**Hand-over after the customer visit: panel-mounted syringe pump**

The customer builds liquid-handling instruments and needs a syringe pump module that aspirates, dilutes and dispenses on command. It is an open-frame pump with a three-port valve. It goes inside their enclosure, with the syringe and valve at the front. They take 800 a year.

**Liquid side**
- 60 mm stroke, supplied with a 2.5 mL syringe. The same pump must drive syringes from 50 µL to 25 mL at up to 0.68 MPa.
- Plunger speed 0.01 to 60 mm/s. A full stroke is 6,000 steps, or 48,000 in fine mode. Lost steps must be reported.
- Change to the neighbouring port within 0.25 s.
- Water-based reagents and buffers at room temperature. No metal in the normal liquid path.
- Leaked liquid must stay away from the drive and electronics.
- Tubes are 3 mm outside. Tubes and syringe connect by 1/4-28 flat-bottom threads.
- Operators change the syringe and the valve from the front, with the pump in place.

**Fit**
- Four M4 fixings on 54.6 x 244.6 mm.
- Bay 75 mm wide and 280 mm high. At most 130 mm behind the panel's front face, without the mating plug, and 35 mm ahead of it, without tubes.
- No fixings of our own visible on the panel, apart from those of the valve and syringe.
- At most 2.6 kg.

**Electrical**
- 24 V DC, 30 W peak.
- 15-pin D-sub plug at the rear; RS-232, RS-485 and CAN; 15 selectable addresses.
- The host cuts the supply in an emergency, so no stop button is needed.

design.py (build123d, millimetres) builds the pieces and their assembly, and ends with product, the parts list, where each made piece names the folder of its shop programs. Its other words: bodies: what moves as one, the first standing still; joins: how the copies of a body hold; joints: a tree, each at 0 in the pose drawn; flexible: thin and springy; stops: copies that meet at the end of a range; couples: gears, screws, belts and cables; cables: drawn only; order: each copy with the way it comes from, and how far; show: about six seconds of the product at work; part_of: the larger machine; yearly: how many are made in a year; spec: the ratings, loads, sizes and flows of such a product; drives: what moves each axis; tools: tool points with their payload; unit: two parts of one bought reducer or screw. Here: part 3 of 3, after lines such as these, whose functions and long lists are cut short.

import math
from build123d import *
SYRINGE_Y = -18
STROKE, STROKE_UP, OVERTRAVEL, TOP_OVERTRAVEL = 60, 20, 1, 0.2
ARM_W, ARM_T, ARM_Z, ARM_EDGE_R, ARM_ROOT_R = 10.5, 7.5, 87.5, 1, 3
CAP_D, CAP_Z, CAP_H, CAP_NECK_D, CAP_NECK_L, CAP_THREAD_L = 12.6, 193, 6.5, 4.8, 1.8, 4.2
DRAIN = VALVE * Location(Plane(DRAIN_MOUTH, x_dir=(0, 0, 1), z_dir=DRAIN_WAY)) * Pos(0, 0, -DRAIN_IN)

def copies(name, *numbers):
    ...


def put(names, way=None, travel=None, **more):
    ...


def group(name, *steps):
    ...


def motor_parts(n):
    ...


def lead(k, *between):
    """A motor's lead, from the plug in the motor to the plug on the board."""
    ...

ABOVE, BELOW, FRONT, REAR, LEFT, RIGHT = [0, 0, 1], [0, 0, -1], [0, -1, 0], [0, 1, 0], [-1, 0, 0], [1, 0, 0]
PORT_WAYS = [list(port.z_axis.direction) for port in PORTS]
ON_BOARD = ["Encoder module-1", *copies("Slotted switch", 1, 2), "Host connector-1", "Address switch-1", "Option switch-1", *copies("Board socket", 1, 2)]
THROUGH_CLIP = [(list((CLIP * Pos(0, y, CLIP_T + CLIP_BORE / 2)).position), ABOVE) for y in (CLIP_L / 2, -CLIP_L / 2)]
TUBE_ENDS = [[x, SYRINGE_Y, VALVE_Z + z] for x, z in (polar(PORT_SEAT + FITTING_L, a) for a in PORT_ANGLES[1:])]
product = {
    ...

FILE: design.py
    # The motors give 0.227 N m an ampere of peak current. The plunger's driver passes 2 A at most: 0.45 N m, or 600 N at 4 mm a turn; its lowest
    # setting gives 180 N. Full speed is 900 rpm, 21 V of back-EMF, and does not come with full force. The current limit guards the drive, not a
    # small syringe: against a shut line the valve's plug lifts at 8 to 15 bar, and the dose goes back to the inlet or out of the drain tube.
    # As in other pumps of this kind only lost steps are sensed; a host that must know of a shut line watches its pressure or the drain.
    "drives": [
        {"joint": "plunger", "by": ["Motor stator-1", "Motor rotor-1"], "rated": 450, "peak": 600, "speed": 60, "brake": False},
        {"joint": "valve", "by": ["Motor stator-2", "Motor rotor-2"], "rated": 0.35, "peak": 0.5, "speed": 600, "brake": False},
    ],
    "tools": [{"on": "Carriage-1", "at": [0, SYRINGE_Y, ARM_Z], "payload_kg": 28.8}],
    # Rails: 24 V, 1.25 A peak from the host through the DA-15, a 2 A fuse and a crowbar diode; 5 V, 0.3 A from the board's step-down converter.
    # Plunger motor: driver U2, 0.6 to 2 A peak a phase as the controller sets it, by the first lead.
    # Valve motor: driver U3, 2.25 A peak a phase and only while it turns, by the second.
    # Both drivers chop in fast decay, so the current follows the microsteps down to standstill. Both leads are 4 x AWG 24.
    # Encoder module and both slotted switches are soldered to the board, on 5 V, and feed controller U1. No brake, fan or stop button: the host cuts the 24 V.
    "cables": [
        lead(0, ([-11, 94, 37], LEFT), ([-22, 97, 48], ABOVE), *THROUGH_CLIP, ([-5, 105, 134], ABOVE)),
        lead(1, ([0, 54, 171], [0, 0, -1]), ([-4, 68, 159], [-0.3, 1, 0]), ([-8, 88, 168], [0, 1, 0.5])),
    ],
    "order": [
        group("slide",
              put("Carriage-1"),
              put(copies("Guide bush", 1, 2), BELOW, 15),
              put(copies("Guide bush", 3, 4), ABOVE, 15),
              put(["Ball screw-1", "Ball nut-1"], BELOW, 90),
              put("Set screw-3", REAR, 10)),
        group("drive",
              put("Bearing block-1"),
              put(copies("Frame dowel", 1, 2), ABOVE, 25),
              put(["Thrust bearing inner ring-1", "Thrust bearing outer ring-1"], BELOW, 20),
              put(["Thrust bearing inner ring-2", "Thrust bearing outer ring-2"], BELOW, 20),
              put("@slide", ABOVE, 45),
              put("Bearing collar-1", BELOW, 25),
              put("Lock nut-1", BELOW, 25),
              put("Bearing cap-1", BELOW, 25),
              put(copies("Bearing cap screw", 1, 2, 3, 4), BELOW, 20)),
        put("Base-1"),
        put("@drive", ABOVE, 30),
        put(copies("Block screw", 1, 2), BELOW, 25),
        put(copies("Guide shaft", 1, 2), ABOVE, 140),
        group("support",
              put("Upper support-1"),
              put(["Top bearing inner ring-1", "Top bearing outer ring-1"], BELOW, 10)),
        put("@support", ABOVE, 15),
        put("Set screw-4", LEFT, 10),
        put("Set screw-5", RIGHT, 10),
        group("upright",
              put("Upright-1"),
              put(copies("Valve dowel", 1, 2), FRONT, 10),
              put(copies("Motor standoff", 1, 2, 3), REAR, 12)),
        put("@upright", path=[[0, 0, 6], [0, -70, 0]]),
        put(copies("Tie screw", 1, 2), BELOW, 40),

        put(copies("Support screw", 1, 2), REAR, 25),  # tightened with the carriage at the top, which lines the shafts up
        group("faceplate",
              put("Faceplate-1"),
              put(copies("Panel anchor", 1, 2, 3, 4), REAR, 6)),
        put("@faceplate", FRONT, 30),
        put(copies("Faceplate screw", 1, 2), REAR, 25),
        put(copies("Washer", 1, 2), REAR, 10),
        put(copies("Pan screw", 1, 2), REAR, 15),
        put("Drip collar-1", FRONT, 20),  # after the faceplate, whose slot it would not pass
        put("Valve spacer-1", FRONT, 18),
        put(copies("Spacer screw", 1, 2), FRONT, 18),
        group("flag", put("Home flag-1"), put("Code strip-1", FRONT, 5)),
        put("@flag", REAR, 10),
        put(copies("Flag screw", 1, 2), REAR, 10),
        put(motor_parts(1), ABOVE, 30),
        put(copies("Plunger motor screw", 1, 2, 3, 4), BELOW, 30),
        put(["Screw pulley-1", "Motor pulley-1"], BELOW, 20),
        put(copies("Set screw", 1, 2), LEFT, 10),
        put("Belt-1", in_place="wound"),  # endless: it is looped over both pulleys and slides on with them
        put(copies("Motor nut", 1, 2, 3, 4), ABOVE, 55),
        group("coupler",
              put("Valve coupler-1"),
              put("Valve disc-1", FRONT, 25),
              put(copies("Disc screw", 1, 2), FRONT, 10)),
        group("valve drive",
              put(motor_parts(2)),
              put("@coupler", FRONT, 22),
              put("Coupler screw-1", LEFT, 12)),
        put("@valve drive", REAR, 45),
        put(copies("Valve motor screw", 1, 2, 3), REAR, 15),
        group("board",
              put("Controller board-1"),
              put(ON_BOARD, LEFT, 10),
              put("Heat sink-1", RIGHT, 10)),
        put("@board", RIGHT, 25),
        put(copies("Washer", 3, 4, 5), RIGHT, 10),
        put("Spring washer-1", RIGHT, 10),
        put([*copies("Pan screw", 3, 4), "Board screw-1"], RIGHT, 15),
        put("Lead clip-1", REAR, 8),
        put("Lead plug-1", BELOW, 8),
        put("Lead plug-2", FRONT, 8),
        put(copies("Lead plug", 3, 4), LEFT, 8),
        group("valve",
              put("Valve body-1"),
              put("Drain tube-1", list(DRAIN.z_axis.direction), 6),
              put("Valve plug-1", REAR, 20),
              put("Valve stem-1", REAR, 12),
              put("Thrust washer-1", REAR, 20),
              put("Stem O-ring-1", REAR, 12),  # before the spring, which covers its groove while it stands free
              put("Valve spring-1", REAR, 20),
              put("Valve gland-1", REAR, 12),
              put("Valve retainer-1", REAR, 20),
              *[put(f"Port washer-{k + 1}", way, 10) for k, way in enumerate(PORT_WAYS)]),
        put("@valve", FRONT, 18),
        put(copies("Valve screw", 1, 2), FRONT, 40),
        group("plunger",
              put("Plunger rod-1"),
              put("Plunger O-ring-1", ABOVE, 5),
              put("Plunger seal-1", ABOVE, 14)),
        group("syringe",
              put("Syringe cap-1"),
              put("Cap insert-1", BELOW, 18),
              put("Syringe barrel-1", BELOW, 10),
              put("Barrel ring-1", BELOW, 8),
              put("@plunger", BELOW, 70)),
        put("@syringe", path=[[0, 0, -8], [0, -20, 0]]),
        put("Plunger screw-1", FRONT, 24),
        *[step for k, name in ((1, "Inlet tube"), (2, "Outlet tube")) for step in (
            group(name.lower(), put(f"{name}-1"), put(f"Tube nut-{k}", [-v for v in PORT_WAYS[k]], 20), put(f"Ferrule-{k}", [-v for v in PORT_WAYS[k]], 6)),
            put(f"@{name.lower()}", PORT_WAYS[k], 10))],
    ],
    "show": [
        {"move": {"plunger": STROKE_UP - STROKE}, "seconds": 1.6},
        {"move": {"valve": 120}, "seconds": 0.5},
        {"move": {"plunger": STROKE_UP}, "seconds": 2.4},
        {"move": {"valve": 0}, "seconds": 0.5},
        {"move": {"plunger": 0}, "seconds": 1},
    ],
    "spec": {
        "grams": 2200,
        "size": [None, 143, None],
        "volts": 24,
        "watts": 30,
        "mates": [["Valve body-1", "1/4-28"]],
        "loads": [{"joint": "plunger", "newtons": 283}, {"in": "Syringe barrel-1", "bar": 6.8}],
        "flows": [
            {"of": "water", "bar": 6.8, "in": TUBE_ENDS[0], "out": [0, SYRINGE_Y, CAP_Z - 5], "open": {"valve": 0}, "shut": {"valve": 120}, "bore": 1},
            {"of": "water", "bar": 6.8, "in": [0, SYRINGE_Y, CAP_Z - 5], "out": TUBE_ENDS[1], "open": {"valve": 120}, "shut": {"valve": 0}, "bore": 1},
        ],
    },
}
